**Kick-off memo: two-axis motion simulation turntable**

Makers of gyroscopes and inertial units need to give their products known angles and rates during calibration. We will build them a compact turntable: a round 450 mm table that turns endlessly about its own axis and tilts about one level axis. Plan for 40 a year.

**Motion and load**
- Payload is 50 kg, with its centre up to 100 mm above the table face and 25 mm off the table's axis.
- Tilt is ±11° at 15°/s and 30°/s². Rotation is 20°/s and 50°/s².
- Both axes position within ±5″ and repeat within ±2.5″. The axes are square to each other within 10″. The face runs out by 0.02 mm at most.
- Working temperature is −40 to +60 °C.

**Use**
- Loads are set down with the table level. With the power off, 50 kg on the rim must not tip it.
- While loading, the operator must be able to hold the table against turning, and the control must know that it is held.
- A runaway tilt must be stopped without help from the control.
- The payload gets 36 lines: 24 at 2 A and 12 at 5 A. A flat load may cover the middle of the face and must still be wired.
- Existing fixtures use M8 threads in eight rows 45° apart, at radii from 83 to 195 mm in steps of 28 mm.
- Electronics in the machine must be changeable without taking the moving parts out.

**Site**
- The machine may be 850 mm wide, 550 mm deep including the tilt, and 420 mm high when level. It may weigh 150 kg.
- It is lifted in slings onto a pier with four M12 anchors, 394 × 344 mm apart. The pier may be 1 mm out of level.
- Drives and control stand in a separate cabinet, which gives 48 V for motors and 24 V for the rest.

# The design

**What the load asks of each axis**

The payload weighs 490 N. Its centre can stand 210 mm above the tilt axis if the table face is 110 mm above it. At 11° the pitch torque is 490 N × (210 sin 11° + 25 cos 11°) = 32 N m. The table plate itself, about 15 kg at 91 mm, adds about 2.6 N m, and the cradle's parts below the axis take a little back. I design for 34 N m held continuously. Acceleration adds about 2 N m (roughly 4 kg m² × 0.52 rad/s²).

Azimuth is easy by comparison. Payload and table come to about 1.7 kg m², so 50°/s² needs 1.5 N m. The 25 mm offset adds 490 N × 25 mm × sin 11° = 2.3 N m when tilted.

**A cradle between two pedestals**

One pedestal would leave the front and one side open. But the cradle and payload weigh about 130 kg, or 1.27 kN. Held from one side, that puts a mean 260 N m on the 70 mm of neck before the bearings. With an 80 mm neck bored 36 mm, the bend is 260 N m × 0.07 m / (210 GPa × 1.93 × 10⁻⁶ m⁴), or 9″. That nearly uses up the squareness allowance and changes with every payload. Two pedestals share the weight.

Their inner faces stand 460 mm apart, which leaves the table 5 mm on each side. Pedestals of 90 mm and drums of 63 mm on the right and 98 mm on the left make the width 801 mm.

A counterweight could relieve the pitch motor. Balancing 50 kg at 210 mm with a mass 110 mm below the axis takes 95 kg, which breaks the mass limit. The motor carries the load instead.

The tilt axis lies 260 mm above the floor. The covers under the cradle reach 124 mm below it, and the connector box lid stands at 116.5 mm, so 19.5 mm remains when level.

**Direct drive, because the load changes sides**

The load is top-heavy, so its torque reverses as the table passes level. A worm with 0.02 mm of play at 80 mm radius would lose 52″ there. Both axes therefore use frameless torque motors at 1:1:

- Pitch: 35 N m rated and 90 N m peak, against 34 and about 36 N m needed.
- Azimuth: 12 N m rated and 30 N m peak, against about 4 N m needed, plus friction.

Each axis has a 26-bit encoder ring (0.02″ per count) with two opposed read heads, which cancel the ring's eccentricity. The pitch motor sits in the right drum and the encoder in the left. In motion the only torque in the left trunnion is drag, so the encoder reads the cradle's angle and not the twist of the driven shaft.

At rated torque the pitch motor makes about 130 W. An aluminium jacket round the stator leads this into the pedestal. I estimate a 50 K rise in the winding, still to be tested.

**Steel bearings in an aluminium frame**

The spindle runs in a back-to-back pair of 90 × 140 × 24 mm angular-contact bearings. Each trunnion has a pair of 70 × 100 × 16 mm. All are bought as matched pairs with the preload ground in. Inner and outer spacers are ground together, so tightening the locknut gives just that preload.

The bearings sit in steel sleeves, so their seats do not change with the aluminium. From 20 to −40 °C the housing closes on the 168 mm azimuth sleeve by 11 × 10⁻⁶ × 168 × 60 = 0.11 mm. The bore has 0.15 mm of clearance, and three pins in radial slots keep the sleeve central.

Along the pitch axis, steel trunnions and aluminium base differ by about 0.17 mm over the same range. The left bearings are located. The right ones can move 0.9 mm outward and 1.5 mm inward.

**Reaching arcseconds by fitting**

Machining tolerances alone will not square the axes. The azimuth sleeve's seat in the housing is left bare and scraped until the spindle stands square to the trunnion journals within 5″. A 3 mm shim under each pedestal is skimmed until both bores are level and at one height. Then the dowel holes are reamed.

The table's top is finished while it turns on its own spindle, and it returns to the same pin after anodising.

**Holding and stopping**

With the table level, 50 kg on the rim makes 490 N × 225 mm = 110 N m. A load let go all at once presses with twice its weight and makes 220 N m, at which a brake of 120 N m would slip. So a spring-applied brake of 240 N m, 70 mm long, sits in the left drum. Its hub's six M5 screws are of grade 12.9 and carry 6 × 10 kN × 0.12 × 40 mm = 288 N m by friction. The six M6 screws that hold the encoder hub to the trunnion pass the same torque. They are of grade 12.9 too and carry 6 × 14 kN × 0.12 × 24 mm = 242 N m. That is only 2 N m above the brake, on an assumed friction, so it isn't shown that the encoder ring stays in place. The joint must be worked out with the screws' least preload, and its pins must fit without play if it can slip. Once the brake is open, the junction board halves its voltage, so it gives off 15 W beside the read heads and not 60 W. How fast it closes is to be measured.

Tilt ends in stages: limit sensors at 11.5°, polyurethane buffers at 12°, and steel on anvils at 16°. There the cradle's underside, screw heads included, still clears the box lid by about 1 mm. Two buffers at a time give 70 mm × 4° = 4.9 mm. I reckon they take 20 J, to be tested.

For azimuth a second brake would hang below the motor and use up the 19.5 mm over the box. A hand lever lifts a pin 13 mm instead, 10 mm of it into one of four hardened bushes under the table. An inductive sensor reports it.

**Wiring through moving shafts**

A 36-way slip ring hangs through the hollow spindle. Its lines pass through the table to a socket in a bay under the rim, so the middle of the face stays free.

Azimuth motor power and the 5 A lines leave by the right trunnion, signals and the 2 A lines by the left. The cables hang in a 160 mm gallery in each pedestal, which gives them slack for the swing. Every lead that comes down a pedestal ends at a keyed plug behind a hatch, so base and cradle are wired separately.

The junction board lies on a tray that draws out at the back.

**How it is made at 40 a year**

That number does not carry casting patterns, so housing, pedestals, base and table are cut from 6061-T6 billet and plate. The deep pockets of base, housing and pedestals get inside corners of at least 11 mm radius for a 20 mm cutter. Spindle, trunnions and sleeves are 42CrMo4, turned and ground. Flat covers and the tray are laser-cut 5052. Bearings, motors, encoders, brake, slip ring, sensors and connectors are bought.

**Assembly and service**

The base is wired and closed first. The cradle is built and squared on the bench, takes its pedestals, and is lowered onto the shims. Pitch motor, encoder and brake follow from the ends, then the drums, then the table. Each motor goes in with rotor and stator together and foil in the air gap. Eight screws release a drum, and two notches let it be pried off.

**Check against the brief**

- Payload, tilt and rates: azimuth met by motor rating, as about 4 of 12 N m leaves 8 N m for friction. Pitch isn't shown: 34 of 35 N m leaves only 1 N m of continuous margin on an estimated load. The cradle's balance and the winding's heat at +60 °C must be worked out before release, and a stronger motor fitted if they use up that margin; holding full tilt at +60 °C is then to be tested. Loads beyond the stated offset must be balanced first.
- Position and repeatability: to be tested in calibration.
- Squareness within 10″: to be measured on each machine; the fitting aims at 5″.
- Runout of 0.02 mm: to be measured. Table and spindle stay a pair, so neither can be replaced alone.
- −40 to +60 °C: to be tested, above all bearing drag in the cold and the pitch winding at +60 °C.
- 50 kg on the rim with power off: met when level, with 110 of 240 N m for a load set down gently. One let go all at once asks 2 × 110 = 220 N m, and whether the brake always gives that, worn, cold or hot, is to be settled with its maker; a load dropped from a height can make the brake slip. At 11°, with its centre 100 mm up, the same load asks 128 N m, and 256 N m when let go all at once, so loading at full tilt is not allowed.
- Table held by hand and reported: met, in four positions 90° apart.
- Runaway tilt: missed by the buffers, and the anvils are to be tested. The stops need no control, but the motor's peak of 90 N m over the 23° from one end to the far buffers gathers 36 J. The buffers take about 20 J, so the arms would then strike the anvils. Over the 27° to the anvils the motor brings 90 N m × 0.471 rad = 42 J, and the load, which sinks 16 mm, 490 N × 0.016 m = 8 J. For these 50 J larger buffers must stand further out, under the housing; their size and the shock to the bearings have to be worked out.
- 36 lines, with the middle of the face free: met in number and rating, with 24 × 2 A and 12 × 5 A through the slip ring and a cable that rises 208 mm from the axis. The heat with all lines loaded at +60 °C is to be worked out.
- M8 pattern: met, eight rows 45° apart, at radii from 83 to 195 mm in steps of 28 mm.
- Electronics changed with the cradle in place: met for the junction board; missed for the pitch read heads and limit sensors, which lie behind the brake; reaching the azimuth read heads from below is to be tried. The pitch heads and limit sensors must move outside the brake, which takes some of the 49 mm of width left; how they and the encoder ring are carried past the brake has to be worked out.
- Width: 801 mm as drawn. Outside the brake, the pitch heads and limit sensors add about the 33 mm they fill now. That makes 834 of 850 mm, to be confirmed once the left drum is redrawn for them. Depth: met, 484 of 550 mm swept at ±11°. Height: met, 372 of 420 mm over the pedestal bands.
- Mass: estimated at 145 kg (cradle and table 80, base and pedestals 35, the rest 30) as drawn, to be weighed. That leaves about 5 kg for the larger buffers and for moving the pitch heads and limit sensors.
- Slings: met by four M16 lifting eyes, usually rated for 700 kg each in an upright pull, against 145 kg in all; the slings must hang upright from a spreader to clear table and drums.
- Anchors: met by four 13 mm holes in the base's lugs, 394 × 344 mm apart. Levelling: met, as the feet can lower a corner by 2 mm and also raise it.
- Separate cabinet: met, as it holds both drives; the motors take 48 V, and brake, sensors and junction board 24 V.

The 5 mm gap between table and pedestals is a pinch point. It is the price of the narrow frame, and hands must stay clear in motion. A guard with an interlocked door must see to that, by cutting both motors while it is open; its room round the pier has to be settled with the buyer.

The model that follows doesn't have the larger buffers, the guard or the new place of the pitch heads and limit sensors yet. All three hold up its release, and so do the open sums on the pitch motor and the encoder hub's joint.

design.py (build123d, millimetres) builds the pieces and their assembly, and ends with product, the parts list, where each made piece names the folder of its shop programs. Its other words: bodies: what moves as one, the first standing still; joins: how the copies of a body hold; joints: a tree, each at 0 in the pose drawn; holds_by: the pair that keeps a setting, or hand, or load; stops: copies that meet at the end of a range; followers: pushed along until they touch; cables: drawn only; order: each copy with the way it comes from, and how far; show: about six seconds of the product at work; carries: the load of its use; yearly: how many are made in a year; spec: the ratings, loads, sizes and flows of such a product; turn: leaves its place by turning; drives: what moves each axis; tools: tool points with their payload; tolerances: datums, sizes and fits that matter, by piece. Part 1 of 4:

FILE: design.py
"""Two-axis position and rate turntable: a 450 mm table on a direct-drive azimuth spindle, in a cradle that pitches between two pedestals."""
import math
from functools import cache

from build123d import *


# ---------------------------------------------------------------- Shop standards
PITCH = {3: 0.5, 4: 0.7, 5: 0.8, 6: 1, 8: 1.25, 10: 1.5, 12: 1.75, 16: 2}  # ISO 261 coarse
THREAD_DEPTH = {3: 8, 4: 11, 5: 14, 6: 14, 8: 16, 10: 24, 12: 21, 16: 30}
CLEARANCE = {3: 3.4, 4: 4.5, 5: 5.5, 6: 6.6, 10: 11}  # ISO 273 medium
COUNTERBORE = {3: 6.5, 5: 10, 6: 11}
CAP_HEAD = {3: (5.5, 2.5), 4: (7, 3), 5: (8.5, 4), 6: (10, 5), 10: (16, 8)}  # ISO 4762: head, key
EARTH_NUT, SENSOR_NUT = (5, 8, 4.7), (8, 13, 4)  # ISO 4032 and ISO 4035: thread, flats, height
SUNK_HEAD = 2.24  # ISO 10642: head over shank
DRILL_POINT = 118
EDGE, LEAD_IN = 0.5, 1  # chamfers
FIT = 0.02  # a pilot's clearance, taken off the shaft
WIDE_FIT = 0.15  # in a large aluminium bore, which closes on steel by up to 0.13 at -40 C
DOWEL_D, DOWEL_L = 8, 30
PULL_DOWEL_L, PULL_THREAD, PULL_DOWEL_OVER = 50, 5, 0.01  # ISO 8735, m6
WASHER = (10.5, 18, 1.6)  # ISO 7092: bore, outside, thickness
PIN_D, PIN_L = 4, 10
STOUT_D, STOUT_L, STOUT_DEPTH = 6, 16, 10  # pins that take the stops' torque or centre a sleeve
PRESS = 0.02  # the hole that a pin or bush is pressed into is so much under size
CLOCKING_PLAY = 0.1  # a spigot centres each hub, plate and the table, and the pins only clock it
CLOCKING_D, STOUT_CLOCKING_D = PIN_D + CLOCKING_PLAY, STOUT_D + CLOCKING_PLAY

# ---------------------------------------------------------------- Axes
AXIS_Z = 260
PITCH_RANGE, SWITCH_ANGLE, BUFFER_ANGLE, STOP_ANGLE = 11, 11.5, 12, 16
PAYLOAD_KG = 50  # run with its centre at most 100 above the face and 25 off the axis: 34 N m at full tilt

# ---------------------------------------------------------------- Base: z from its underside
FOOT_H = 25
BASE_L, BASE_W, BASE_T, BASE_CORNER = 640, 290, 55, 10
LUG_X, LUG_W, LUG_Y, LUG_T, LUG_CORNER = 230, 124, 200, 41, 6
ROOT_R = 11  # inside corners that a 20 mm cutter leaves
SHIM_W, SHIM_L, SHIM_T = 86, 270, 3
RECESS_L, RECESS_W, RECESS_DEPTH, RECESS_CORNER = 278, 190, 9, 7
LUG_HOLE_Y = 172
ANCHOR_X, ANCHOR_D = 197, 13
FRONT_EYE_X, REAR_EYE_X, EYE_SEAT_W = 264, 256, 40
EYE_D, EYE_WIRE, EYE_RISE, EYE_COLLAR_D, EYE_COLLAR_H, EYE_THREAD, EYE_SHANK = 64, 10, 33, 35, 11, 16, 27
FOOT_X, FOOT_Y, FOOT_W, FOOT_BEVEL, FOOT_T = 241, 170, 58, 8, 23  # the foot stands 2 clear of the base, so it levels both ways
FOOT_THREAD, FOOT_PITCH, JACK_L, JACK_SLOT, FOOT_LOCK, FOOT_LOCK_L, FOOT_LOCK_Z = 24, 1.5, 21, 4, 6, 16, 14  # the stud that it turns on, and its set screw
STUD_THREAD, STUD_L = 12, 18  # of foot studs and corner pads, in the base
CORNER_PAD_X, CORNER_PAD_Y, CORNER_PAD_D, CORNER_PAD_FLATS, CORNER_PAD_H = 302, 118, 51, 46, 21  # the pads carry the base only while the feet are off
DUCT_L, DUCT_W, DUCT_DEPTH = 616, 72, 34  # cable duct in the underside
RISER_X, RISER_W = 288, 40  # its openings under the pedestals
POCKET_X, POCKET_Y, POCKET_L, POCKET_W = 108, 92, 200, 72  # lightening pockets
DUCT_COVER_L, DUCT_COVER_W, DUCT_COVER_T = 630, 104, 2
DUCT_SCREW_STEP, DUCT_SCREW_Y = 145, 46
COUPLER_X, COUPLER_L, COUPLER_W, COUPLER_R, COUPLER_WALL, COUPLER_TAIL, COUPLER_H, COUPLER_DEPTH, COUPLER_PLUG_H = 292, 66, 26, 4, 2, 8, 18, 12, 22  # the connector over each opening
COUPLER_FLANGE_L, COUPLER_FLANGE_T, COUPLER_SCREW_Y, SHIM_WINDOW_L = 96, 3, 42, 104
DECK_Z = FOOT_H + BASE_T
RECESS_Z = DECK_Z - RECESS_DEPTH

# ---------------------------------------------------------------- Connector box: z from the recess floor
BOX_L, BOX_W, BOX_H, BOX_CORNER, LID_T = 214, 108, 44, 4, 1.5
BOX_WALL, BOX_FLOOR, BOX_INNER_R = 6, 4, 6.5
BOX_SCREW_X, BOX_SCREW_Y, LID_SCREW_X = 82, 42, 43
REAR_LID_SCREW_X = 90
WINDOWS, WINDOW_W = ((-84, 28), (72, 52)), 60  # cable windows: middle, length
SOCKET_X, SOCKET_STEP, SOCKET_Z = -32, 30, 28
SOCKET_THREAD, SOCKET_PITCH, SOCKET_TAIL, SOCKET_FLANGE, SOCKET_NOSE = 20, 1.5, 12, 4, 14
INSERT_D, INSERT_PLAY, KEY_W, KEY_H = 17, 0.2, 2, 1.2
KEY_ANGLES = {"A": 60, "B": 85, "C": 110, "D": 135, "E": 160}  # between a socket's two keys, so that no plug enters another's socket
PLUG_D, PLUG_L, GLAND_D, GLAND_L, SADDLE_L, SADDLE_W, SADDLE_T, SADDLE_SCREW_X = 24, 54, 12, 22, 20, 5, 5, 8
GLAND_BORE, GLAND_THREAD, GLAND_STUB = 10, 14, 6
EARTH_X, EARTH_Z, EARTH_L, EARTH_H, EARTH_T = -77, 22, 54, 36, 2
EARTH_SCREW_X, EARTH_SCREW_Z, POST_X, POST_Z, POST_D, POST_L = 19, 8, 17, -8, 9, 20
POST_STUD = 15
BOARD_X, BOARD_Y, BOARD_L, BOARD_W, BOARD_T, BOARD_CORNER, BOARD_MARGIN = -13, 9, 108, 72, 1.6, 2, 4.5
STANDOFF_D, STANDOFF_L = 4.2, 8
TRAY_Z, TRAY_T, TRAY_BEND, TRAY_L, TRAY_PLAY = 10, 2, 2, 111, 1  # the board's drawer in the rear wall
TRAY_EARS_L, TRAY_EARS_Z, TRAY_SCREW_X, TRAY_SCREW_Z = 134, 8, 62, 21
TRAY_BACK, TRAY_H = BOX_W / 2 - BOARD_Y, BOX_H - TRAY_Z
HEADERS = {"feedback": (8, -28), "control": (32, -28), "azimuth head 1": (-35, -20), "azimuth head 2": (-35, -8), "pitch head 1": (-35, 4), "pitch head 2": (-35, 16),
           "lock": (-36, 28), "limit 1": (-22, 28), "limit 2": (-10, 28), "brake": (2, 28)}  # plugs on the board

# ---------------------------------------------------------------- Pitch axis: stations along it, from the middle of the machine
HOUSING_HALF, FLANGE_D, FLANGE_T, TRUNNION_PCD, NECK_D = 146, 135, 25, 106, 80
PEDESTAL_AT, PEDESTAL_T, PEDESTAL_R, PEDESTAL_EDGE = 230, 90, 106, 1.5
PEDESTAL_DROP = AXIS_Z - DECK_Z - SHIM_T
TOE_Y, TOE_H, TOE_ROOT, TOE_CORNER, TOE_SCREW_Y, TOE_SCREW_STEP = 135, 30, 6.5, 4, 121, 32
OUTER_FACE, PEDESTAL_MIDDLE = PEDESTAL_AT + PEDESTAL_T, PEDESTAL_AT + PEDESTAL_T / 2
HATCH_L, HATCH_H, HATCH_DROP, HATCH_RIM, HATCH_T, HATCH_SCREW_X, HATCH_SCREW_Y = 110, 44, 143, 6, 2, 60, 20  # in the outer face, for a hand to reach the connector
BAND_W, BAND_T, BAND_LEG, BAND_SEAM_AT, BAND_SEAM_W, BAND_SEAM_DEPTH = 22, 6, 49, 15, 1, 0.6
BAND_SCREW_AT, BAND_SCREW_DROP, BAND_SCREW_ANGLES = 7.5, 38, (15, 45)  # on the back only
DRUM_D, RIGHT_DRUM_L, LEFT_DRUM_L, DRUM_EDGE, DRUM_SCREW_AT, DRUM_SCREWS = 208, 63, 98, 1.5, 6, 8
DRUM_WALL, SEAT_L, SEAT_BORE, SEAT_PCD, SEAT_PLAY, SEAT_RING_AT, SEAT_THREAD = 3, 16, 181, 190, 0.2, 9.5, 6
DRUM_BORE = DRUM_D - 2 * DRUM_WALL
NOTCH_W, NOTCH_DEPTH, NOTCH_ANGLES = 10, 3, (45, 270)  # to pry the drum off, behind and below
JACKET_L, JACKET_D = 50, 200
CORD, CORD_GLAND, DRUM_GLAND, CORD_GROOVE = 2, 1.6, 1.7, 2.65  # O-ring cord, and its grooves' depth and width to ISO 3601-2
SEAL_D, SEAL_T = 135, 6
SEAL_PCD, SEAL_GAP, LABYRINTH_W, LABYRINTH_DEPTH = 123, 0.4, 1.1, 1.5
SPIGOT_D, SPIGOT_L, TRUNNION_BORE, TRUNNION_END_D, TRUNNION_END = 60, 6, 36, 60, 324
CABLE_HOLE_D, CABLE_HOLE_AT = 18, 301
CABLE_SLEEVE, SLEEVE_PROUD = (16, 19, 16), 2  # lines both holes between which the cables flex: bore, outside, length
PITCH_BEARING = (70, 100, 16)  # 71914
PITCH_SPACER_L, LOCATING_T, BEARING_AT = 6, 1.5, 241
SECOND_BEARING_AT = BEARING_AT + PITCH_BEARING[2] + PITCH_SPACER_L
PITCH_NUT_AT = SECOND_BEARING_AT + PITCH_BEARING[2]
PITCH_NUT = (92, 85, 12, 8, 3.5)  # KM 14, DIN 981: outside, face, width, and the slots' width and depth
NUT_PITCH, RELIEF_W, RELIEF_DEPTH, JOURNAL_SHORT = 2, 4.15, 1.5, 2
SLEEVE_D, SLEEVE_LIP_D, SLEEVE_LIP, SLEEVE_FLANGE_D, SLEEVE_FLANGE_T, SLEEVE_PCD = 114, 93, 3, 144, 8, 128
SLEEVE_PIN_PCD, SLEEVE_PIN_ANGLE = 134, 15
CLAMP_T, CLAMP_BORE, CLAMP_GAP, RING_PLAY = 5, 94, 0.6, 0.25  # the gap takes up the bearings' width tolerance
GALLERY_D, GALLERY_AT, MOTOR_AT = 160, 274, 310
CLAMP_AT = GALLERY_AT + SLEEVE_FLANGE_T
SHAFT_W, SHAFT_L, SHAFT_H, WAY_STEP, WAY_AT = 66, 176, 70, 24, 297  # the pedestal's hollow and cable ways
PITCH_MOTOR = dict(outside=180, gap=140, bore=112, length=64, stack=52, stator_pcd=170, rotor_pcd=123, screw=5)
AIR_GAP = 0.5
HUB_RECESS, HUB_WEB, HUB_BORE, HUB_PCD = 4, 6, 30, 48
ROTOR_HUB_D, ROTOR_HUB_BORE, ROTOR_HUB_LAND, ROTOR_FLANGE_D, ROTOR_FLANGE_T = 100, 88, 8, 134, 8
PITCH_ROTOR_AT = MOTOR_AT + (PITCH_MOTOR["length"] - PITCH_MOTOR["stack"]) / 2
RING_D, RING_BORE, RING_T, RING_PCD, RING_FLANGE_D = 115, 95, 10, 105, 114  # encoder ring
HEAD_L, HEAD_W, HEAD_H, HEAD_GAP, HEAD_SCREW_X, HEAD_SINK = 36, 17, 16, 0.8, 9, 3  # read head
BRACKET_L, BRACKET_W, BRACKET_T, BRACKET_R, BRACKET_SCREW_X, BRACKET_SLOT = 56, 16, 6, 68, 23, 2
PLATE_T, PLATE_BORE, LEAD_HOLE_D, LEAD_HOLE_R, LEAD_HOLE_ANGLE = 8, 84, 14, 68, 57  # sensor plate
RING_RISE = PLATE_T + BRACKET_T + (HEAD_H - RING_T) / 2
HUB_TOP, HUB_SEAT_D, ARM_W, ARM_FROM, ARM_REACH, HAMMER_AT, ARM_ROOT = 341, 62, 20, 60, 89.5, 83.5, 3.2  # the encoder hub's two stop arms
BUFFER_R, BUFFER_D, BUFFER_L, BUFFER_THREAD, BUFFER_STUD = 70, 20, 16, 6, 8  # two at a time give 4.9 mm and take 20 J before steel meets anvil
BUFFER_AT, ANVIL_Y, ANVIL_X = (TRUNNION_END - HUB_RECESS + HUB_TOP) / 2, ARM_W / 2 + BUFFER_L, 52
SWITCH_R, SWITCH_D, SWITCH_PITCH, SWITCH_L, SWITCH_REACH, SWITCH_GAP = 70, 8, 1, 16, 2, 1.2  # an arm passes over the limit sensors and can't strike them
SWITCH_LEAD = 2  # a sensor switches while the arm's edge is still so far short of its middle; its gap trims this
BRAKE_AT, BRAKE_D, BRAKE_L, BRAKE_BORE, BRAKE_LIP, BRAKE_SCREW_ANGLE, BRAKE_SCREW_SEAT = 343, 190, 70, 100, 2, 42, 29.5
BRAKE_DISC_D, BRAKE_DISC_T, BRAKE_DISCS_AT, BRAKE_AIR = 150, 3, (5, 12), 0.1
BRAKE_HUB_L, BRAKE_HUB_BORE, BRAKE_HUB_PCD, BRAKE_PILOT_L, SPLINE_D, SPLINE_H, SPLINE_W, SPLINES = 22, 68, 80, 3, 90, 2, 6, 24

# ---------------------------------------------------------------- Azimuth axis: heights above the pitch axis
TABLE_D, TABLE_T, TABLE_TOP, TABLE_EDGE = 450, 38, 110, 1
TABLE_PCD, TABLE_ROWS, TABLE_HOLE_STEP, TABLE_ROW_HOLES, RIM_HOLE_R, RIM_HOLE_ANGLE = 110, 8, 28, 5, 210, 29
TABLE_UNDER = TABLE_TOP - TABLE_T
TABLE_PIN_ANGLE, TABLE_SINK, WELL_DEPTH = 22.5, 14, 32
BAY_ANGLE, BAY_R, BAY_W, BAY_DEPTH, BAY_CORNER, LINE_BORE, OUTLET_R, OUTLET_W = 67.5, 178, 64, 33, 6.5, 25, 208, 18  # the load's plug lies in a bay under the rim, at the back
BAY_PLATE_L, BAY_PLATE_H, BAY_PLATE_T, BAY_SCREW_X = 48, 26, 2, 19
PAYLOAD_TAIL, PAYLOAD_FLANGE_T, PAYLOAD_NUT_T, PAYLOAD_NOSE, PAYLOAD_FLAT, PAYLOAD_PLUG_L, ELBOW_D, ELBOW_H = 8, 2, 3, 12, 9.5, 33, 14, 18  # socket and plug for the load's lines
HOUSING_TOP, HOUSING_BOTTOM, FACET_W, SIDE_W, HOUSING_CORNER = 68, -88, 80, 210, 2
CAVITY_D, CAVITY_TOP, CABLE_BORE_END, STATOR_PLAY = 236, -72, 90, 0.3
CHASE_W, CHASE_L, CHASE_TOP, CHASE_ANGLES, LEAD_SLOT_TOP = 24, 40, -4, (0, 180, 270), -52  # cable chases beside the stator
CHASE_R = (CAVITY_D - CHASE_W) / 2 - 1
COVER_D, COVER_T, CAN_D, CAN_H, CAN_FLANGE_D, CAN_FLANGE_T, CAN_PCD = 276, 20, 164, 16, 206, 8, 190
CAN_SCREW_ANGLES = 45, 90, 135
COVER_FLOOR, COVER_WALL_D, COVER_PCD, COVER_SPIGOT, CAN_WALL = 10, 226, 254, 4, 2
AZ_BEARING = (90, 140, 24)  # 7018
AZ_SPACER_L, AZ_SHOULDER = 16, 54
AZ_NUT_AT = AZ_SHOULDER - 2 * AZ_BEARING[2] - AZ_SPACER_L
AZ_NUT = (120, 108, 16, 10, 4)  # KM 18, DIN 981
AZ_SLEEVE_D, AZ_LIP_D, AZ_FLANGE_D, AZ_FLANGE_T, AZ_SLEEVE_PCD, AZ_SLEEVE_AT = 168, 128, 198, 10, 183, 48
AZ_CLAMP_T, AZ_CLAMP_PCD, AZ_PIN_PCD, AZ_PIN_ANGLE = 9, 154, 186, 90
AZ_CLAMP_GAP = 1.2  # takes up the width tolerance of the matched 7018 pair, ISO 492 class 4
AZ_CLAMP_AT = AZ_SLEEVE_AT + AZ_FLANGE_T + AZ_CLAMP_GAP
SPINDLE_FLANGE_D, SPINDLE_FLANGE_T, SPINDLE_SHOULDER_D, SPINDLE_SPIGOT_D = 130, 12, 100, 90
SPINDLE_BORE, SPINDLE_END_D, SPINDLE_END, AZ_HUB_PCD, AZ_HUB_BORE = 58, 84, -40, 71, 82
AZ_MOTOR = dict(outside=160, gap=120, bore=92, length=40, stack=28, stator_pcd=150, rotor_pcd=104, screw=4)
AZ_MOTOR_AT, AZ_PLATE_D, AZ_PLATE_BORE, AZ_PLATE_PCD, AZ_PLATE_GAP, AZ_PLATE_PIN_ANGLE = -28, 184, 122, 174, 1, 135
AZ_ROTOR_AT = AZ_MOTOR_AT - (AZ_MOTOR["length"] - AZ_MOTOR["stack"]) / 2
AZ_PLATE_AT = AZ_MOTOR_AT - AZ_MOTOR["length"] - AZ_PLATE_GAP
SLIP_D, SLIP_L, SLIP_AT, SLIP_FLANGE_D, SLIP_FLANGE_T, SLIP_PCD, SLIP_NECK, SLIP_SHAFT_D, SLIP_BORE = 54, 170, 70, 75, 4, 66, 8, 20, 12
TAB_T, TAB_W, TAB_ANGLE, TAB_SCREW_R, TAB_SCREW_Y, TAB_PIN_R, TAB_PIN_D, TAB_PIN_L = 1.5, 18, 30, 20, 5, 70, 6, 36

# ---------------------------------------------------------------- Table lock: heights above the pitch axis
LOCK_W, LOCK_ROUND, LOCK_BOTTOM, LOCK_PLATE_W, LOCK_PLATE_T, LOCK_PLATE_TOP, LOCK_PLATE_R = 32, 12, -24, 60, 6, 58, 3.5
LOCK_SCREW_X, LOCK_SCREW_Z = 23.5, (-14, 48)
LOCK_PIN_D, LOCK_STROKE, LOCK_SWING, SLOT_W, SLOT_RAMP = 20, 13, 80, 11, 16
LEVER_Z, LEVER_D, LEVER_REACH, KNOB_D = 20, 6, 54, 16
LEVER_THREAD, LEVER_STUD, LEVER_RELIEF, LEVER_SINK = 4, 7, 1.5, 6
LEVER_FROM, KNOB_FLAT = LOCK_PIN_D / 2 - LEVER_SINK, LEVER_REACH - KNOB_D / 2 + 1
LOCK_Y = HOUSING_HALF + LOCK_W / 2
LOCK_PLAY, LOCK_SENSOR_Z, LOCK_SENSOR_L, LOCK_SENSOR_REACH, PIN_FOOT_Z = 0.06, -18, 30, 2, -21
LOCK_RINGS_Z = (-8.5, -3)  # two rings drag 3.4 N at the knob even when oily
NOSE_D, NOSE_PLAY, NOSE_L, NOSE_GAP = 12, 0.5, 15, 3  # the gap under the table outlasts the lever's play in its track
CAM_D, CAM_TRACK, CAM_PRESS = 26, 8, 0.05  # the two cam bushes that guide pin and lever
BUSH_D, BUSH_OVER, BUSH_L, BUSH_COUNT = 18, 0.02, 12, 4  # DIN 179 bush, n6 outside

DOWN = (Align.CENTER, Align.CENTER, Align.MAX)
UP = (Align.CENTER, Align.CENTER, Align.MIN)
FLIP = Rot(180, 0, 0)


# ================================================================ Patterns and features
def polar(radius, angle):
    return radius * math.cos(math.radians(angle)), radius * math.sin(math.radians(angle))


def bolt_circle(pcd, count, z=0, start=0, under=False):
    """Places on a pitch circle, looking up from a face at z, or down from it."""
    return [Pos(*polar(pcd / 2, start + 360 * k / count), z) * (FLIP if under else Pos()) for k in range(count)]


def corners(x, y, z=0, under=False):
    return [Pos(i * x, j * y, z) * (FLIP if under else Pos()) for i in (-1, 1) for j in (-1, 1)]


def radial(radius, angle, z):
    """A place on a round face, looking outward."""
    return Rot(0, 0, angle) * Pos(radius, 0, z) * Rot(0, 90, 0)


def half_section(*points):
    """The half section of a turned piece, from its corners: (diameter, z) or (diameter, z, chamfer)."""
    with BuildSketch(Plane.XZ) as section:
        with BuildLine():
            Polyline(*[(p[0] / 2, p[1]) for p in points], close=True)
        make_face()
        for d, z, size in (p for p in points if len(p) == 3):
            chamfer(section.vertices().sort_by_distance((d / 2, z, 0))[0], size)
    return section.sketch


def ring_section(bore, outside, length, edge=EDGE):
    return half_section((bore, 0, edge), (outside, 0, edge), (outside, length, edge), (bore, length, edge))


def groove(d, depth, z, width):
    """Four corners of a groove in a round face, in rising z; a negative depth makes it smaller."""
    return [(d, z), (d + 2 * depth, z), (d + 2 * depth, z + width), (d, z + width)]


def plain_holes(places, d, depth):
    with Locations(*places):
        Cylinder(d / 2, depth, align=DOWN, mode=Mode.SUBTRACT)


def blind_holes(places, d, depth, drill, drilled):
    """A tapped or reamed hole, and the drilled hole that runs on under it to the drill's point."""
    point = drill / 2 / math.tan(math.radians(DRILL_POINT / 2))
    with Locations(*places):
        add(hole_form((0, 0), (d, 0), (d, -depth), (drill, -depth), (drill, -drilled), (0, -drilled - point)), mode=Mode.SUBTRACT)


@cache
def hole_form(*points):
    with BuildPart() as form:
        revolve(half_section(*points), Axis.Z)
    return form.part


def tapped_holes(places, d, pitch=None, depth=None):
    pitch, depth = pitch or PITCH[d], depth or THREAD_DEPTH[d]
    blind_holes(places, d, depth, d - pitch, depth + 3 * pitch)


def reamer_drill(d):
    return round(d - 0.25, 1)


def reamed_holes(places, d, depth):
    blind_holes(places, d, depth, reamer_drill(d), depth + 1)


def screw_holes(places, d, depth, sink=0):
    """Clearance holes; with sink, counterbored so deep."""
    plain_holes(places, CLEARANCE[d], depth)
    if sink:
        plain_holes(places, COUNTERBORE[d], sink)


def countersunk_holes(places, d, depth):
    head = SUNK_HEAD * d + 0.1
    with Locations(*places):
        add(hole_form((0, 1), (head + 2, 1), (CLEARANCE[d], (CLEARANCE[d] - head) / 2), (CLEARANCE[d], -depth), (0, -depth)), mode=Mode.SUBTRACT)


def sunk(places, depth):
    return [place * Pos(0, 0, -depth) for place in places]


def head_sink(d):
    return d + 0.5


# Patterns that two pieces share
def toe_screws(z):
    return [(y, z + k * TOE_SCREW_STEP) for y in (-TOE_SCREW_Y, TOE_SCREW_Y) for k in (-1, 0, 1)]


def toe_dowels(z):
    return [(y, z - TOE_SCREW_STEP / 2) for y in (-TOE_SCREW_Y, TOE_SCREW_Y)]


def duct_screws(z):
    return [Pos(k * DUCT_SCREW_STEP, y, z) * FLIP for k in range(-2, 3) for y in (-DUCT_SCREW_Y, DUCT_SCREW_Y)]


def band_screws(radius, z, side):
    """Round the back of a pedestal, which lies toward +X (side 1) or -X (side -1)."""
    leg = Pos(0, -BAND_SCREW_DROP) * radial(radius, 90 - side * 90, z)
    return [leg, *(radial(radius, 90 - side * (90 - angle), z) for angle in BAND_SCREW_ANGLES)]


def drum_screws(radius):
    return [radial(radius, 360 * (k + 0.5) / DRUM_SCREWS, DRUM_SCREW_AT) for k in range(DRUM_SCREWS)]


def head_stations(z):
    return [Rot(0, 0, angle) * Pos(0, BRACKET_R, z) for angle in (0, 180)]


def pairs(stations, x, z=0, under=False):
    return [station * Pos(i * x, 0, z) * (FLIP if under else Pos()) for station in stations for i in (-1, 1)]


def hub_pins(z):
    return bolt_circle(HUB_PCD, 3, z, 90)


def plate_screws(z):
    """Four of the stator's six places; the stop arms swing over the other two."""
    return corners(*polar(PITCH_MOTOR["stator_pcd"] / 2, 60), z)


def plate_pin(z):
    return bolt_circle(PITCH_MOTOR["stator_pcd"], 1, z, 90)


def brake_screws(z):
    return corners(*polar(PITCH_MOTOR["stator_pcd"] / 2, BRAKE_SCREW_ANGLE), z)


def switch_places(z):
    """The arm's edge comes into a sensor's field at the switching angle."""
    angle = SWITCH_ANGLE + math.degrees(math.asin((ARM_W / 2 + SWITCH_LEAD) / SWITCH_R))
    return [Pos(*polar(SWITCH_R, side * angle), z) for side in (1, -1)]


def buffer_places(side):
    """On the upper (1) or lower (-1) faces of the encoder hub's arms."""
    return [Pos(i * BUFFER_R, side * ARM_W / 2, BUFFER_AT - TRUNNION_END) * Rot(-side * 90, 0, 0) for i in (-1, 1)]


def sleeve_pins(z):
    return bolt_circle(SLEEVE_PIN_PCD, 3, z, SLEEVE_PIN_ANGLE)


def azimuth_pins(z):
    return bolt_circle(AZ_PIN_PCD, 3, z, AZ_PIN_ANGLE)


def radial_slots(pcd, start, depth):
    """Three pins in these slots keep a steel sleeve centred while the aluminium round it grows and shrinks."""
    with BuildSketch() as slots:
        with PolarLocations(pcd / 2 + STOUT_D - 1, 3, start):
            SlotCenterToCenter(2 * STOUT_D, STOUT_D + FIT)
    return extrude(slots.sketch, depth, mode=Mode.SUBTRACT)


def hatch_screws(z):
    return corners(HATCH_SCREW_X, HATCH_SCREW_Y, z)


def coupler_screws(z):
    return [Pos(0, j * COUPLER_SCREW_Y, z) for j in (-1, 1)]


def lock_screws(y):
    return [Pos(i * LOCK_SCREW_X, y, z) * Rot(90, 0, 0) for i in (-1, 1) for z in LOCK_SCREW_Z]


def tab_screws(z, under=False):
    return [Pos(TAB_SCREW_R, y, z) * (FLIP if under else Pos()) for y in (-TAB_SCREW_Y, TAB_SCREW_Y)]


def can_screws(z):
    """None lies over the connector box, so a key reaches them all with the cradle in place."""
    return [Pos(*polar(CAN_PCD / 2, side * angle), z) for side in (1, -1) for angle in CAN_SCREW_ANGLES]


def earth_fixings(x, y, z):
    return [Pos(i * x, y, z) for i in (-1, 1)]


def board_screws(z):
    return corners(BOARD_L / 2 - BOARD_MARGIN, BOARD_W / 2 - BOARD_MARGIN, z)


def lid_screws(z):
    return [Pos(i * x, j * (BOX_W - BOX_WALL) / 2, z) for x, j in ((LID_SCREW_X, -1), (REAR_LID_SCREW_X, 1)) for i in (-1, 1)]


def tray_screws(y):
    return [Pos(i * TRAY_SCREW_X, y, TRAY_SCREW_Z) * Rot(-90, 0, 0) for i in (-1, 1)]


EYES = [Pos(i * x, y, z) for x, y, z in ((FRONT_EYE_X, -LUG_HOLE_Y, LUG_T), (REAR_EYE_X, LUG_HOLE_Y, BASE_T)) for i in (-1, 1)]
BOX_FRONT = Pos(0, -BOX_W / 2, 0) * Rot(90, 0, 0)
SOCKETS = [BOX_FRONT * Pos(SOCKET_X + k * SOCKET_STEP, SOCKET_Z) for k in range(5)]
TRAY = Pos(BOARD_X, BOARD_Y, TRAY_Z)
EARTH_PLATE = BOX_FRONT * Pos(EARTH_X, EARTH_Z)
ENDS = [Rot(0, 0, turn) for turn in (0, 180)]  # right, left: X outward
SIDES = [end * Plane.YZ.location for end in ENDS]  # right, left: Z outward along the pitch axis, Y up
HATCH = Pos(0, -HATCH_DROP, PEDESTAL_T)
FOOT_LOCK_SEAT = radial(FOOT_W / 2, 0, FOOT_LOCK_Z)
BAY = Rot(0, 0, BAY_ANGLE) * Pos(BAY_R, 0, TABLE_T / 2) * Plane.YZ.location  # on the table's bay wall: Z outward, Y up


# ================================================================ Base
def make_base():
    with BuildPart() as base:
        with BuildSketch() as plan:
            RectangleRounded(BASE_L, BASE_W, BASE_CORNER)
            with Locations((-LUG_X, 0), (LUG_X, 0)):
                RectangleRounded(LUG_W, 2 * LUG_Y, LUG_CORNER)
            fillet([v for v in plan.vertices() if abs(abs(v.Y) - BASE_W / 2) < 0.01 and abs(v.X) < LUG_X + LUG_W / 2 + 1], ROOT_R)
        extrude(amount=LUG_T)
        with BuildSketch(Plane.XY.offset(LUG_T)) as deck:
            RectangleRounded(BASE_L, BASE_W, BASE_CORNER)
            with Locations((-REAR_EYE_X, BASE_W / 2), (REAR_EYE_X, BASE_W / 2)):  # seats of the rear eyes
                SlotCenterToCenter(2 * LUG_HOLE_Y - BASE_W, EYE_SEAT_W, rotation=90)
            fillet([v for v in deck.vertices() if abs(v.Y - BASE_W / 2) < 0.01 and abs(v.X) < REAR_EYE_X + EYE_SEAT_W], ROOT_R)
        extrude(amount=BASE_T - LUG_T)
        with BuildSketch(Plane.XY.offset(BASE_T)):
            RectangleRounded(RECESS_L, RECESS_W, RECESS_CORNER)
        extrude(amount=-RECESS_DEPTH, mode=Mode.SUBTRACT)
        chamfer(base.edges().group_by(Axis.Z)[-1], LEAD_IN)
        with BuildSketch():
            RectangleRounded(DUCT_L, DUCT_W, ROOT_R)
            with Locations(*corners(POCKET_X, POCKET_Y)):
                RectangleRounded(POCKET_L, POCKET_W, ROOT_R)
        extrude(amount=DUCT_DEPTH, mode=Mode.SUBTRACT)
        with BuildSketch():
            with Locations((-RISER_X, 0), (RISER_X, 0)):
                RectangleRounded(RISER_W, DUCT_W, ROOT_R)
            for x, length in WINDOWS:
                with Locations((x, 0)):
                    RectangleRounded(length, WINDOW_W, ROOT_R)
        extrude(amount=BASE_T, mode=Mode.SUBTRACT)
        tapped_holes([Pos(i * x, y, BASE_T) for y, x in toe_screws(PEDESTAL_MIDDLE) for i in (-1, 1)], 10)
        reamed_holes([Pos(i * x, y, BASE_T) for y, x in toe_dowels(PEDESTAL_MIDDLE) for i in (-1, 1)], DOWEL_D, DOWEL_L / 2)
        tapped_holes(corners(COUPLER_X, COUPLER_SCREW_Y, BASE_T), 4)
        tapped_holes(corners(BOX_SCREW_X, BOX_SCREW_Y, BASE_T - RECESS_DEPTH), 4)
        plain_holes(corners(ANCHOR_X, LUG_HOLE_Y, LUG_T), ANCHOR_D, LUG_T)
        tapped_holes(EYES[2:], EYE_THREAD)
        plain_holes(EYES[:2], EYE_THREAD, LUG_T)
        tapped_holes(corners(FOOT_X, FOOT_Y, under=True) + corners(CORNER_PAD_X, CORNER_PAD_Y, under=True), STUD_THREAD)
        tapped_holes(duct_screws(0), 4)
    return base.part


def make_duct_cover():
    with BuildPart() as cover:
        with BuildSketch():
            RectangleRounded(DUCT_COVER_L, DUCT_COVER_W, LUG_CORNER)
        extrude(amount=DUCT_COVER_T)
        screw_holes(duct_screws(0), 4, DUCT_COVER_T)
    return cover.part


def make_pedestal_shim():
    """Skimmed to suit at assembly, until both bearing bores stand level and at one height within 0.005; X points outward."""
    with BuildPart() as shim:
        with BuildSketch():
            RectangleRounded(SHIM_W, SHIM_L, LUG_CORNER)
            with Locations((RISER_X - PEDESTAL_MIDDLE, 0)):
                RectangleRounded(RISER_W, SHIM_WINDOW_L, COUPLER_R, mode=Mode.SUBTRACT)
        extrude(amount=SHIM_T)
        screw_holes([Pos(x, y, SHIM_T) for y, x in toe_screws(0)], 10, SHIM_T)
        plain_holes([Pos(x, y, SHIM_T) for y, x in toe_dowels(0)], DOWEL_D + 1, SHIM_T)
    return shim.part


def studded_section(d, height):
    """A piece that hangs under z = 0, with a threaded stud and its relief on top."""
    relief = groove(STUD_THREAD, -0.75 * PITCH[STUD_THREAD], 0, RELIEF_W)[1:]
    return half_section((0, -height), (d, -height, LEAD_IN), (d, 0, LEAD_IN), *relief, (STUD_THREAD, STUD_L, LEAD_IN), (0, STUD_L))


def make_foot_stud():
    """Screwed hard against the base with thread lock; the foot turns on its fine thread."""
    with BuildPart() as stud:
        revolve(studded_section(FOOT_THREAD, JACK_L), Axis.Z)
        with Locations((0, 0, -JACK_L)):
            Box(2 * FOOT_THREAD, JACK_SLOT, JACK_SLOT / 2, align=UP, mode=Mode.SUBTRACT)
    return stud.part


def make_levelling_foot():
    """A square nut that stands on the floor; its set screw takes up the thread's play and keeps the setting."""
    with BuildPart() as foot:
        with BuildSketch() as flats:
            Rectangle(FOOT_W, FOOT_W)
            chamfer(flats.vertices(), FOOT_BEVEL)
        extrude(amount=FOOT_T)
        chamfer([e for face in foot.faces().filter_by(Axis.Z) for e in face.edges()], EDGE)
        Hole(FOOT_THREAD / 2)
        plain_holes([FOOT_LOCK_SEAT], FOOT_LOCK, FOOT_W / 2)
    return foot.part


def make_corner_pad():
    with BuildPart() as pad:
        revolve(studded_section(CORNER_PAD_D, CORNER_PAD_H), Axis.Z)
        with BuildSketch():
            RegularPolygon(CORNER_PAD_FLATS / 2, 6, major_radius=False)
        extrude(amount=CORNER_PAD_H, both=True, mode=Mode.INTERSECT)
    return pad.part


def make_lifting_eye():
    with BuildPart() as eye:
        revolve(half_section((0, -EYE_SHANK), (EYE_THREAD, -EYE_SHANK, LEAD_IN), (EYE_THREAD, 0), (EYE_COLLAR_D, 0), (EYE_COLLAR_D, EYE_COLLAR_H - 1, LEAD_IN), (0, EYE_COLLAR_H - 1)), Axis.Z)
        with Locations(Pos(0, 0, EYE_RISE) * Rot(90, 0, 0)):
            Torus((EYE_D - EYE_WIRE) / 2, EYE_WIRE / 2)
    return eye.part


# ================================================================ Connector box
def make_connector_box():
    with BuildPart() as box:
        with BuildSketch():
            RectangleRounded(BOX_L, BOX_W, BOX_CORNER)
        extrude(amount=BOX_H)
        chamfer(box.edges().group_by(Axis.Z)[-1], EDGE)
        with BuildSketch(Plane.XY.offset(BOX_FLOOR)):
            RectangleRounded(BOX_L - 2 * BOX_WALL, BOX_W - 2 * BOX_WALL, BOX_INNER_R)
        extrude(amount=BOX_H, mode=Mode.SUBTRACT)
        with BuildSketch():
            for x, length in WINDOWS:
                with Locations((x, 0)):
                    RectangleRounded(length, WINDOW_W, ROOT_R)
        extrude(amount=BOX_FLOOR, mode=Mode.SUBTRACT)
        screw_holes(corners(BOX_SCREW_X, BOX_SCREW_Y, BOX_FLOOR), 4, BOX_FLOOR)
        with Locations(TRAY * Pos(0, TRAY_BACK)):
            Box(TRAY_L + TRAY_PLAY, 4 * BOX_WALL, TRAY_H, align=UP, mode=Mode.SUBTRACT)
        plain_holes([TRAY * p for p in tray_screws(TRAY_BACK)], 3, 2 * BOX_WALL)
        tapped_holes(lid_screws(BOX_H), 3)
        plain_holes(SOCKETS, SOCKET_THREAD, 2 * BOX_WALL)
        plain_holes([EARTH_PLATE * p for p in earth_fixings(EARTH_SCREW_X, EARTH_SCREW_Z, 0)], 3, 2 * BOX_WALL)
        plain_holes([EARTH_PLATE * p for p in earth_fixings(POST_X, POST_Z, 0)], 5, 2 * BOX_WALL)
    return box.part


def make_box_lid():
    with BuildPart() as lid:
        with BuildSketch():
            RectangleRounded(BOX_L, BOX_W, BOX_CORNER)
        extrude(amount=LID_T)
        screw_holes(lid_screws(LID_T), 3, LID_T)
    return lid.part


def make_board_tray():
    """Draws out at the back, over the rim of the recess, so the board is changed with the cradle in place; z = 0 is its underside."""
    with BuildPart() as tray:
        with BuildSketch(Plane.YZ) as section:
            Polygon((-BOARD_W / 2, 0), (TRAY_BACK + TRAY_T, 0), (TRAY_BACK + TRAY_T, TRAY_H), (TRAY_BACK, TRAY_H), (TRAY_BACK, TRAY_T), (-BOARD_W / 2, TRAY_T), align=None)
            fillet(section.vertices().sort_by_distance((TRAY_BACK, TRAY_T, 0))[0], TRAY_BEND)
            fillet(section.vertices().sort_by_distance((TRAY_BACK + TRAY_T, 0, 0))[0], TRAY_BEND + TRAY_T)
        extrude(amount=TRAY_L / 2, both=True)
        with BuildSketch(Plane.XZ.offset(-TRAY_BACK)):
            with Locations((0, TRAY_EARS_Z)):
                RectangleRounded(TRAY_EARS_L, TRAY_H - TRAY_EARS_Z, BOX_CORNER, align=(Align.CENTER, Align.MIN))
        extrude(amount=-TRAY_T)
        plain_holes(board_screws(TRAY_T), STANDOFF_D, TRAY_T)
        screw_holes(tray_screws(TRAY_BACK + TRAY_T), 3, TRAY_T)
    return tray.part


def make_earth_plate():
    with BuildPart() as plate:
        with BuildSketch():
            RectangleRounded(EARTH_L, EARTH_H, EARTH_T)
        extrude(amount=EARTH_T)
        screw_holes(earth_fixings(EARTH_SCREW_X, EARTH_SCREW_Z, EARTH_T), 3, EARTH_T)
        screw_holes(earth_fixings(POST_X, POST_Z, EARTH_T), 5, EARTH_T)
    return plate.part


def make_earth_post():
    waist = POST_L / 4
    with BuildPart() as post:
        revolve(half_section((0, -POST_STUD), (5, -POST_STUD, EDGE), (5, 0), (POST_D, 0), *groove(POST_D, -2, waist, waist), (POST_D, POST_L, LEAD_IN), (0, POST_L)), Axis.Z)
    return post.part


def make_junction_board():
    with BuildPart() as board:
        with BuildSketch():
            RectangleRounded(BOARD_L, BOARD_W, BOARD_CORNER)
        extrude(amount=BOARD_T)
        plain_holes(board_screws(BOARD_T), 3.2, BOARD_T)
    return board.part


def make_standoff():
    with BuildPart() as standoff:
        Cylinder(STANDOFF_D / 2, STANDOFF_L, align=UP)
        Hole(3 / 2)
    return standoff.part


def keys(angle, z, length, play=0):
    """A socket's two keys or, with play, the plug's two keyways."""
    with Locations(*[Rot(0, 0, turn) * Pos(0, INSERT_D / 2, z) for turn in (0, angle)]):
        Box(KEY_W + play, 2 * KEY_H + play, length, align=UP, mode=Mode.SUBTRACT if play else Mode.ADD)


def make_socket(code):
    """A round panel socket: its M20 x 1.5 tail screws into the wall, its nose takes the plug's coupling."""
    nose = SOCKET_FLANGE + SOCKET_NOSE
    with BuildPart() as socket:
        revolve(half_section((0, -SOCKET_TAIL), (INSERT_D, -SOCKET_TAIL, EDGE), (INSERT_D, -BOX_WALL), (SOCKET_THREAD, -BOX_WALL), (SOCKET_THREAD, 0), (PLUG_D, 0), (PLUG_D, SOCKET_FLANGE, EDGE),
                             (SOCKET_THREAD, SOCKET_FLANGE), (SOCKET_THREAD, nose, EDGE), (INSERT_D, nose), (INSERT_D, SOCKET_FLANGE), (0, SOCKET_FLANGE)), Axis.Z)
        keys(KEY_ANGLES[code], SOCKET_FLANGE, SOCKET_NOSE - 1)
    return socket.part


def make_plug(code):
    barrel, floor = INSERT_D - INSERT_PLAY, SOCKET_NOSE + 1
    with BuildPart() as plug:
        revolve(half_section((SOCKET_THREAD, 0), (PLUG_D, 0, EDGE), *groove(PLUG_D, -EDGE, floor + 1, 1), (PLUG_D, PLUG_L, 2), (0, PLUG_L), (0, EDGE), (barrel, EDGE, EDGE), (barrel, floor), (SOCKET_THREAD, floor)), Axis.Z)
        keys(KEY_ANGLES[code], 0, floor, INSERT_PLAY)
        plain_holes([Pos(0, 0, PLUG_L)], GLAND_THREAD, GLAND_STUB + 2)
    return plug.part


def make_plug_gland():
    """It ends in a saddle that two screws draw onto the cable."""
    collar = GLAND_THREAD + 2
    with BuildPart() as gland:
        revolve(half_section((0, -GLAND_STUB), (GLAND_THREAD, -GLAND_STUB, EDGE), (GLAND_THREAD, 0), (collar, 0), (collar, 1), (GLAND_D, 1), (GLAND_D, GLAND_L, EDGE), (0, GLAND_L)), Axis.Z)
        with Locations((0, 0, GLAND_L - SADDLE_W / 2 - 1)):
            Box(SADDLE_L, SADDLE_T, SADDLE_W)
            with Locations(*[Pos(i * SADDLE_SCREW_X, SADDLE_T / 2) * Rot(-90, 0, 0) for i in (-1, 1)]):
                Cylinder(SADDLE_W / 3, SADDLE_T / 3, align=UP)
        Hole(GLAND_BORE / 2)
    return gland.part


def coupler_outline(inset=0):
    """One bevelled corner keys the plug to its socket."""
    with BuildSketch() as outline:
        Rectangle(COUPLER_W - 2 * inset, COUPLER_L - 2 * inset)
        fillet(outline.vertices().sort_by_distance((-COUPLER_W, -COUPLER_L, 0))[1:], COUPLER_R - inset)
        chamfer(outline.vertices().sort_by_distance((-COUPLER_W, -COUPLER_L, 0))[0], 2 * COUPLER_R - inset / 2)
    return outline.sketch


def make_pedestal_socket():
    """Ends the base's wiring under a pedestal; z = 0 lies on the deck."""
    with BuildPart() as socket:
        with BuildSketch():
            RectangleRounded(COUPLER_W, COUPLER_FLANGE_L, COUPLER_R)
        extrude(amount=COUPLER_FLANGE_T)
        extrude(Pos(0, 0, -COUPLER_TAIL) * coupler_outline(), COUPLER_TAIL + COUPLER_H)
        extrude(Pos(0, 0, COUPLER_H) * coupler_outline(COUPLER_WALL), -COUPLER_DEPTH, mode=Mode.SUBTRACT)
        screw_holes(coupler_screws(COUPLER_FLANGE_T), 4, COUPLER_FLANGE_T)
    return socket.part


def make_pedestal_plug():
    """Its crimped contacts click in after the leads are threaded, and come out again; z = 0 lies on the socket's rim."""
    with BuildPart() as plug:
        extrude(coupler_outline(), COUPLER_PLUG_H)
        extrude(coupler_outline(COUPLER_WALL + INSERT_PLAY), EDGE - COUPLER_DEPTH)
    return plug.part


# ================================================================ Pedestals: Z outward along the pitch axis, Y up
def make_pedestal():
    """z = 0 is the inner face."""
    gallery, motor, sole = GALLERY_AT - PEDESTAL_AT, MOTOR_AT - PEDESTAL_AT, -PEDESTAL_DROP
    underside = lambda y, z, up=0: Pos(y, sole + up, z) * Rot(90, 0, 0)
    with BuildPart() as pedestal:
        with BuildSketch() as outline:
            Circle(PEDESTAL_R)
            Rectangle(2 * PEDESTAL_R, PEDESTAL_DROP, align=(Align.CENTER, Align.MAX))
            with Locations((0, sole)):
                Rectangle(2 * TOE_Y, TOE_H, align=(Align.CENTER, Align.MIN))
            fillet([v for v in outline.vertices() if abs(v.Y - sole - TOE_H) < 0.01 and abs(v.X) < TOE_Y - 1], TOE_ROOT)
        extrude(amount=PEDESTAL_T)
        chamfer([e for face in pedestal.faces().filter_by(Axis.Z) for e in face.edges()], PEDESTAL_EDGE)
        with BuildSketch(Plane.XZ.offset(PEDESTAL_DROP)) as sole_plan:
            with Locations((0, PEDESTAL_T / 2)):
                Rectangle(2 * TOE_Y, PEDESTAL_T)
            chamfer(sole_plan.vertices(), TOE_CORNER)
        extrude(amount=-PEDESTAL_DROP - PEDESTAL_R - 1, mode=Mode.INTERSECT)
        revolve(half_section((0, 0), (SEAL_D + SEAL_GAP, 0), (SEAL_D + SEAL_GAP, SEAL_T), (SLEEVE_D, SEAL_T), (SLEEVE_D, gallery, LEAD_IN), (GALLERY_D, gallery), (GALLERY_D, motor),
                             (PITCH_MOTOR["outside"], motor), (PITCH_MOTOR["outside"], PEDESTAL_T - EDGE), (PITCH_MOTOR["outside"] + 2 * EDGE, PEDESTAL_T), (0, PEDESTAL_T)), Axis.Z, mode=Mode.SUBTRACT)
        with BuildSketch(Plane.XZ.offset(PEDESTAL_DROP)):
            with Locations((0, PEDESTAL_T / 2)):
                RectangleRounded(SHAFT_L, SHAFT_W, ROOT_R + 1)
        extrude(amount=-SHAFT_H, mode=Mode.SUBTRACT)
        with BuildSketch(Plane(HATCH)):
            RectangleRounded(HATCH_L, HATCH_H, ROOT_R)
        extrude(amount=-PEDESTAL_T / 2, mode=Mode.SUBTRACT)
        tapped_holes([HATCH * p for p in hatch_screws(0)], 3)
        plain_holes([underside(k * WAY_STEP, WAY_AT - PEDESTAL_AT) for k in (-1, 0, 1)], CABLE_HOLE_D, PEDESTAL_DROP - GALLERY_D / 2 + CABLE_HOLE_D / 2)
        screw_holes([underside(y, z) for y, z in toe_screws(PEDESTAL_T / 2)], 10, TOE_H)
        plain_holes([underside(y, z) for y, z in toe_dowels(PEDESTAL_T / 2)], DOWEL_D, TOE_H)
        tapped_holes(bolt_circle(SEAL_PCD, 6, SEAL_T, under=True), 4)
        tapped_holes(bolt_circle(SLEEVE_PCD, 6, gallery, 30), 5)
        reamed_holes(sleeve_pins(gallery) + plate_pin(motor), STOUT_D - PRESS, STOUT_DEPTH)
        tapped_holes(bolt_circle(PITCH_MOTOR["stator_pcd"], 6, motor) + brake_screws(motor), 5)
        tapped_holes(bolt_circle(SEAT_PCD, 6, PEDESTAL_T), 4)
        tapped_holes([p for side in (1, -1) for p in band_screws(PEDESTAL_R, PEDESTAL_T - BAND_W + BAND_SCREW_AT, side)], 3)
    return pedestal.part


def make_hatch_cover():
    """Bedded with flange sealant."""
    with BuildPart() as cover:
        with BuildSketch():
            RectangleRounded(2 * (HATCH_SCREW_X + HATCH_RIM), HATCH_H + 2 * HATCH_RIM, HATCH_RIM)
        extrude(amount=HATCH_T)
        screw_holes(hatch_screws(HATCH_T), 3, HATCH_T)
    return cover.part


def make_right_band():
    """A flat bar bent over the pedestal's top; z = 0 is its inner edge."""
    def strap(inner, outer):
        with BuildSketch() as sketch:
            for radius, mode in ((outer, Mode.ADD), (inner, Mode.SUBTRACT)):
                with Locations((0, -PEDESTAL_R)):
                    SlotCenterToCenter(2 * PEDESTAL_R, 2 * radius, rotation=90, mode=mode)
            with Locations((0, -BAND_LEG)):
                Rectangle(4 * outer, 4 * outer, align=(Align.CENTER, Align.MAX), mode=Mode.SUBTRACT)
        return sketch.sketch

    outside = PEDESTAL_R + BAND_T
    with BuildPart() as band:
        extrude(strap(PEDESTAL_R, outside), BAND_W)
        extrude(Pos(0, 0, BAND_SEAM_AT - BAND_SEAM_W / 2) * strap(outside - BAND_SEAM_DEPTH, outside + 1), BAND_SEAM_W, mode=Mode.SUBTRACT)
        countersunk_holes(band_screws(outside, BAND_SCREW_AT, 1), 3, BAND_T + 1)
    return band.part


def make_left_band():
    with BuildPart() as band:
        add(make_right_band())
        mirror(about=Plane.YZ, mode=Mode.REPLACE)
    return band.part


def make_seal_ring():
    """Flush in the pedestal's inner face; two grooves make a labyrinth round the trunnion."""
    bore = NECK_D + 2 * SEAL_GAP
    grooves = [p for z in (1.3, 3.6) for p in groove(bore, LABYRINTH_DEPTH, z, LABYRINTH_W)]
    with BuildPart() as ring:
        revolve(half_section((bore, 0), *grooves, (bore, SEAL_T), (SEAL_D, SEAL_T, EDGE), (SEAL_D, 0, EDGE)), Axis.Z)
        countersunk_holes(bolt_circle(SEAL_PCD, 6, under=True), 4, SEAL_T)
    return ring.part

def make_pitch_sleeve():
    """z = 0 is the face under its flange."""
    shoulder, seat, outside = BEARING_AT - LOCATING_T - GALLERY_AT, PITCH_BEARING[1], SLEEVE_D - WIDE_FIT
    with BuildPart() as sleeve:
        revolve(half_section((SLEEVE_LIP_D, shoulder - SLEEVE_LIP, EDGE), (outside, shoulder - SLEEVE_LIP, LEAD_IN), (outside, 0), (SLEEVE_FLANGE_D, 0, EDGE), (SLEEVE_FLANGE_D, SLEEVE_FLANGE_T, EDGE),
                             (seat, SLEEVE_FLANGE_T, LEAD_IN), (seat, shoulder), (SLEEVE_LIP_D, shoulder)), Axis.Z)
        screw_holes(bolt_circle(SLEEVE_PCD, 6, SLEEVE_FLANGE_T, 30), 5, SLEEVE_FLANGE_T, head_sink(5))
        plain_holes(bolt_circle(SLEEVE_PCD, 6, SLEEVE_FLANGE_T), 4, SLEEVE_FLANGE_T)
        radial_slots(SLEEVE_PIN_PCD, SLEEVE_PIN_ANGLE, SLEEVE_FLANGE_T)
    return sleeve.part


def make_pitch_clamp_ring():
    nose, pilot = PITCH_NUT_AT + LOCATING_T - CLAMP_AT - CLAMP_GAP, PITCH_BEARING[1] - RING_PLAY
    with BuildPart() as ring:
        revolve(half_section((CLAMP_BORE, nose), (pilot, nose, EDGE), (pilot, 0), (SLEEVE_FLANGE_D, 0, EDGE), (SLEEVE_FLANGE_D, CLAMP_T, EDGE), (CLAMP_BORE, CLAMP_T, EDGE)), Axis.Z)
        screw_holes(bolt_circle(SLEEVE_PCD, 6, CLAMP_T), 4, CLAMP_T)
    return ring.part


def ring_lands(bearing):
    """The diameters at which a bearing's inner and outer ring end."""
    bore, outside, _ = bearing
    return bore + (outside - bore) * 0.32, outside - (outside - bore) * 0.32


def spacer(bore, outside, length):
    with BuildPart() as ring:
        revolve(ring_section(bore, outside, length), Axis.Z)
    return ring.part


# Each pair of bearings is bought matched, back to back, with its light preload ground in. Its inner and outer spacer are
# ground side by side on one chuck, equal within 0.002, and stay together; so the locknut closes the pair on just that preload.
def make_pitch_inner_spacer():
    return spacer(PITCH_BEARING[0] + RING_PLAY, math.floor(ring_lands(PITCH_BEARING)[0]), PITCH_SPACER_L)


def make_pitch_outer_spacer():
    return spacer(math.ceil(ring_lands(PITCH_BEARING)[1]), PITCH_BEARING[1] - RING_PLAY, PITCH_SPACER_L)


def make_locating_ring():
    """Two of them fix the bearings of the encoder side; without them the motor side floats."""
    with BuildPart() as ring:
        Cylinder(PITCH_BEARING[1] / 2 - 2 * RING_PLAY, LOCATING_T, align=UP)
        Hole(SLEEVE_LIP_D / 2)
    return ring.part


def seat_outside():
    """The corners of what a drum slides onto. The drum's screws end in blind holes, on the outer side of the greased O-ring."""
    outside = DRUM_BORE - SEAT_PLAY
    return (outside, 0, EDGE), *groove(outside, SEAT_PLAY / 2 - DRUM_GLAND, SEAT_RING_AT, CORD_GROOVE), (outside, SEAT_L, LEAD_IN)


def seat_holes(length):
    screw_holes(bolt_circle(SEAT_PCD, 6, length), 4, length)
    tapped_holes(drum_screws((DRUM_BORE - SEAT_PLAY) / 2), 3, depth=SEAT_THREAD)


def make_drum_seat():
    """Bedded on the left pedestal with flange sealant."""
    with BuildPart() as seat:
        revolve(half_section((SEAT_BORE, 0, EDGE), *seat_outside(), (SEAT_BORE, SEAT_L, EDGE)), Axis.Z)
        seat_holes(SEAT_L)
    return seat.part


def make_motor_jacket():
    """Seats the right drum, and leads the heat of the whole stack into the pedestal. It is bedded on both with thermal gap filler:
    at rated torque (130 W) the winding rises about 50 K."""
    bore, outside = PITCH_MOTOR["outside"], DRUM_BORE - SEAT_PLAY
    with BuildPart() as jacket:
        revolve(half_section((bore, 0, LEAD_IN), *seat_outside()[:-1], (outside, SEAT_L), (JACKET_D, SEAT_L + 2), (JACKET_D, JACKET_L, EDGE), (bore, JACKET_L, EDGE)), Axis.Z)
        seat_holes(JACKET_L)
    return jacket.part


def drum(length):
    with BuildPart() as part:
        revolve(half_section((DRUM_BORE, 0, LEAD_IN), (DRUM_D, 0, LEAD_IN), (DRUM_D, length, DRUM_EDGE), (0, length), (0, length - DRUM_WALL), (DRUM_BORE, length - DRUM_WALL)), Axis.Z)
        screw_holes(drum_screws(DRUM_D / 2), 3, 2 * DRUM_WALL)
        with Locations(*[Rot(0, 0, angle) * Pos(DRUM_D / 2, 0) for angle in NOTCH_ANGLES]):
            Box(4 * DRUM_WALL, NOTCH_W, NOTCH_DEPTH, align=UP, mode=Mode.SUBTRACT)
    return part.part


def make_right_drum():
    return drum(RIGHT_DRUM_L)


def make_left_drum():
    """Longer than the right one, to hold the brake."""
    return drum(LEFT_DRUM_L)


# ================================================================ Pitch shafts and what they carry
def make_trunnion():
    """z = 0 is the face that lies on the housing."""
    journal, spigot, end_d = PITCH_BEARING[0], SPIGOT_D - FIT, TRUNNION_END_D - FIT
    shoulder, nut, end = BEARING_AT - HOUSING_HALF, PITCH_NUT_AT - HOUSING_HALF, TRUNNION_END - HOUSING_HALF
    thread_end = nut + PITCH_NUT[2] + 1
    with BuildPart() as trunnion:
        revolve(half_section((TRUNNION_BORE, -SPIGOT_L, LEAD_IN), (spigot, -SPIGOT_L, LEAD_IN), (spigot, 0), (FLANGE_D, 0, LEAD_IN), (FLANGE_D, FLANGE_T, DRUM_EDGE), (NECK_D, FLANGE_T),
                             (NECK_D, shoulder, EDGE), (journal, shoulder), *groove(journal, -RELIEF_DEPTH, nut - JOURNAL_SHORT, RELIEF_W), (journal, thread_end, RELIEF_DEPTH),
                             (end_d, thread_end), (end_d, end, LEAD_IN), (TRUNNION_BORE, end, EDGE)), Axis.Z)
        screw_holes(bolt_circle(TRUNNION_PCD, 6, FLANGE_T), 10, FLANGE_T)
        reamed_holes(bolt_circle(TRUNNION_PCD, 1, 0, 90, under=True), DOWEL_D, DOWEL_L / 2 + 1)
        tapped_holes(bolt_circle(HUB_PCD, 6, end), 6)
        reamed_holes(hub_pins(end), STOUT_D - PRESS, STOUT_DEPTH)
        plain_holes([radial(TRUNNION_END_D / 2, 270, CABLE_HOLE_AT - HOUSING_HALF)], CABLE_HOLE_D, TRUNNION_END_D / 2)
    return trunnion.part


def pitch_hub_holes():
    screw_holes(bolt_circle(HUB_PCD, 6, HUB_WEB), 6, HUB_WEB)
    plain_holes(hub_pins(HUB_WEB), STOUT_CLOCKING_D, HUB_WEB)


def jacking_threads(pcd, d):
    """Three screws in them lower a rotor onto its shaft, and lift it off."""
    plain_holes(bolt_circle(pcd, 3, HUB_WEB, 30), d, HUB_WEB)
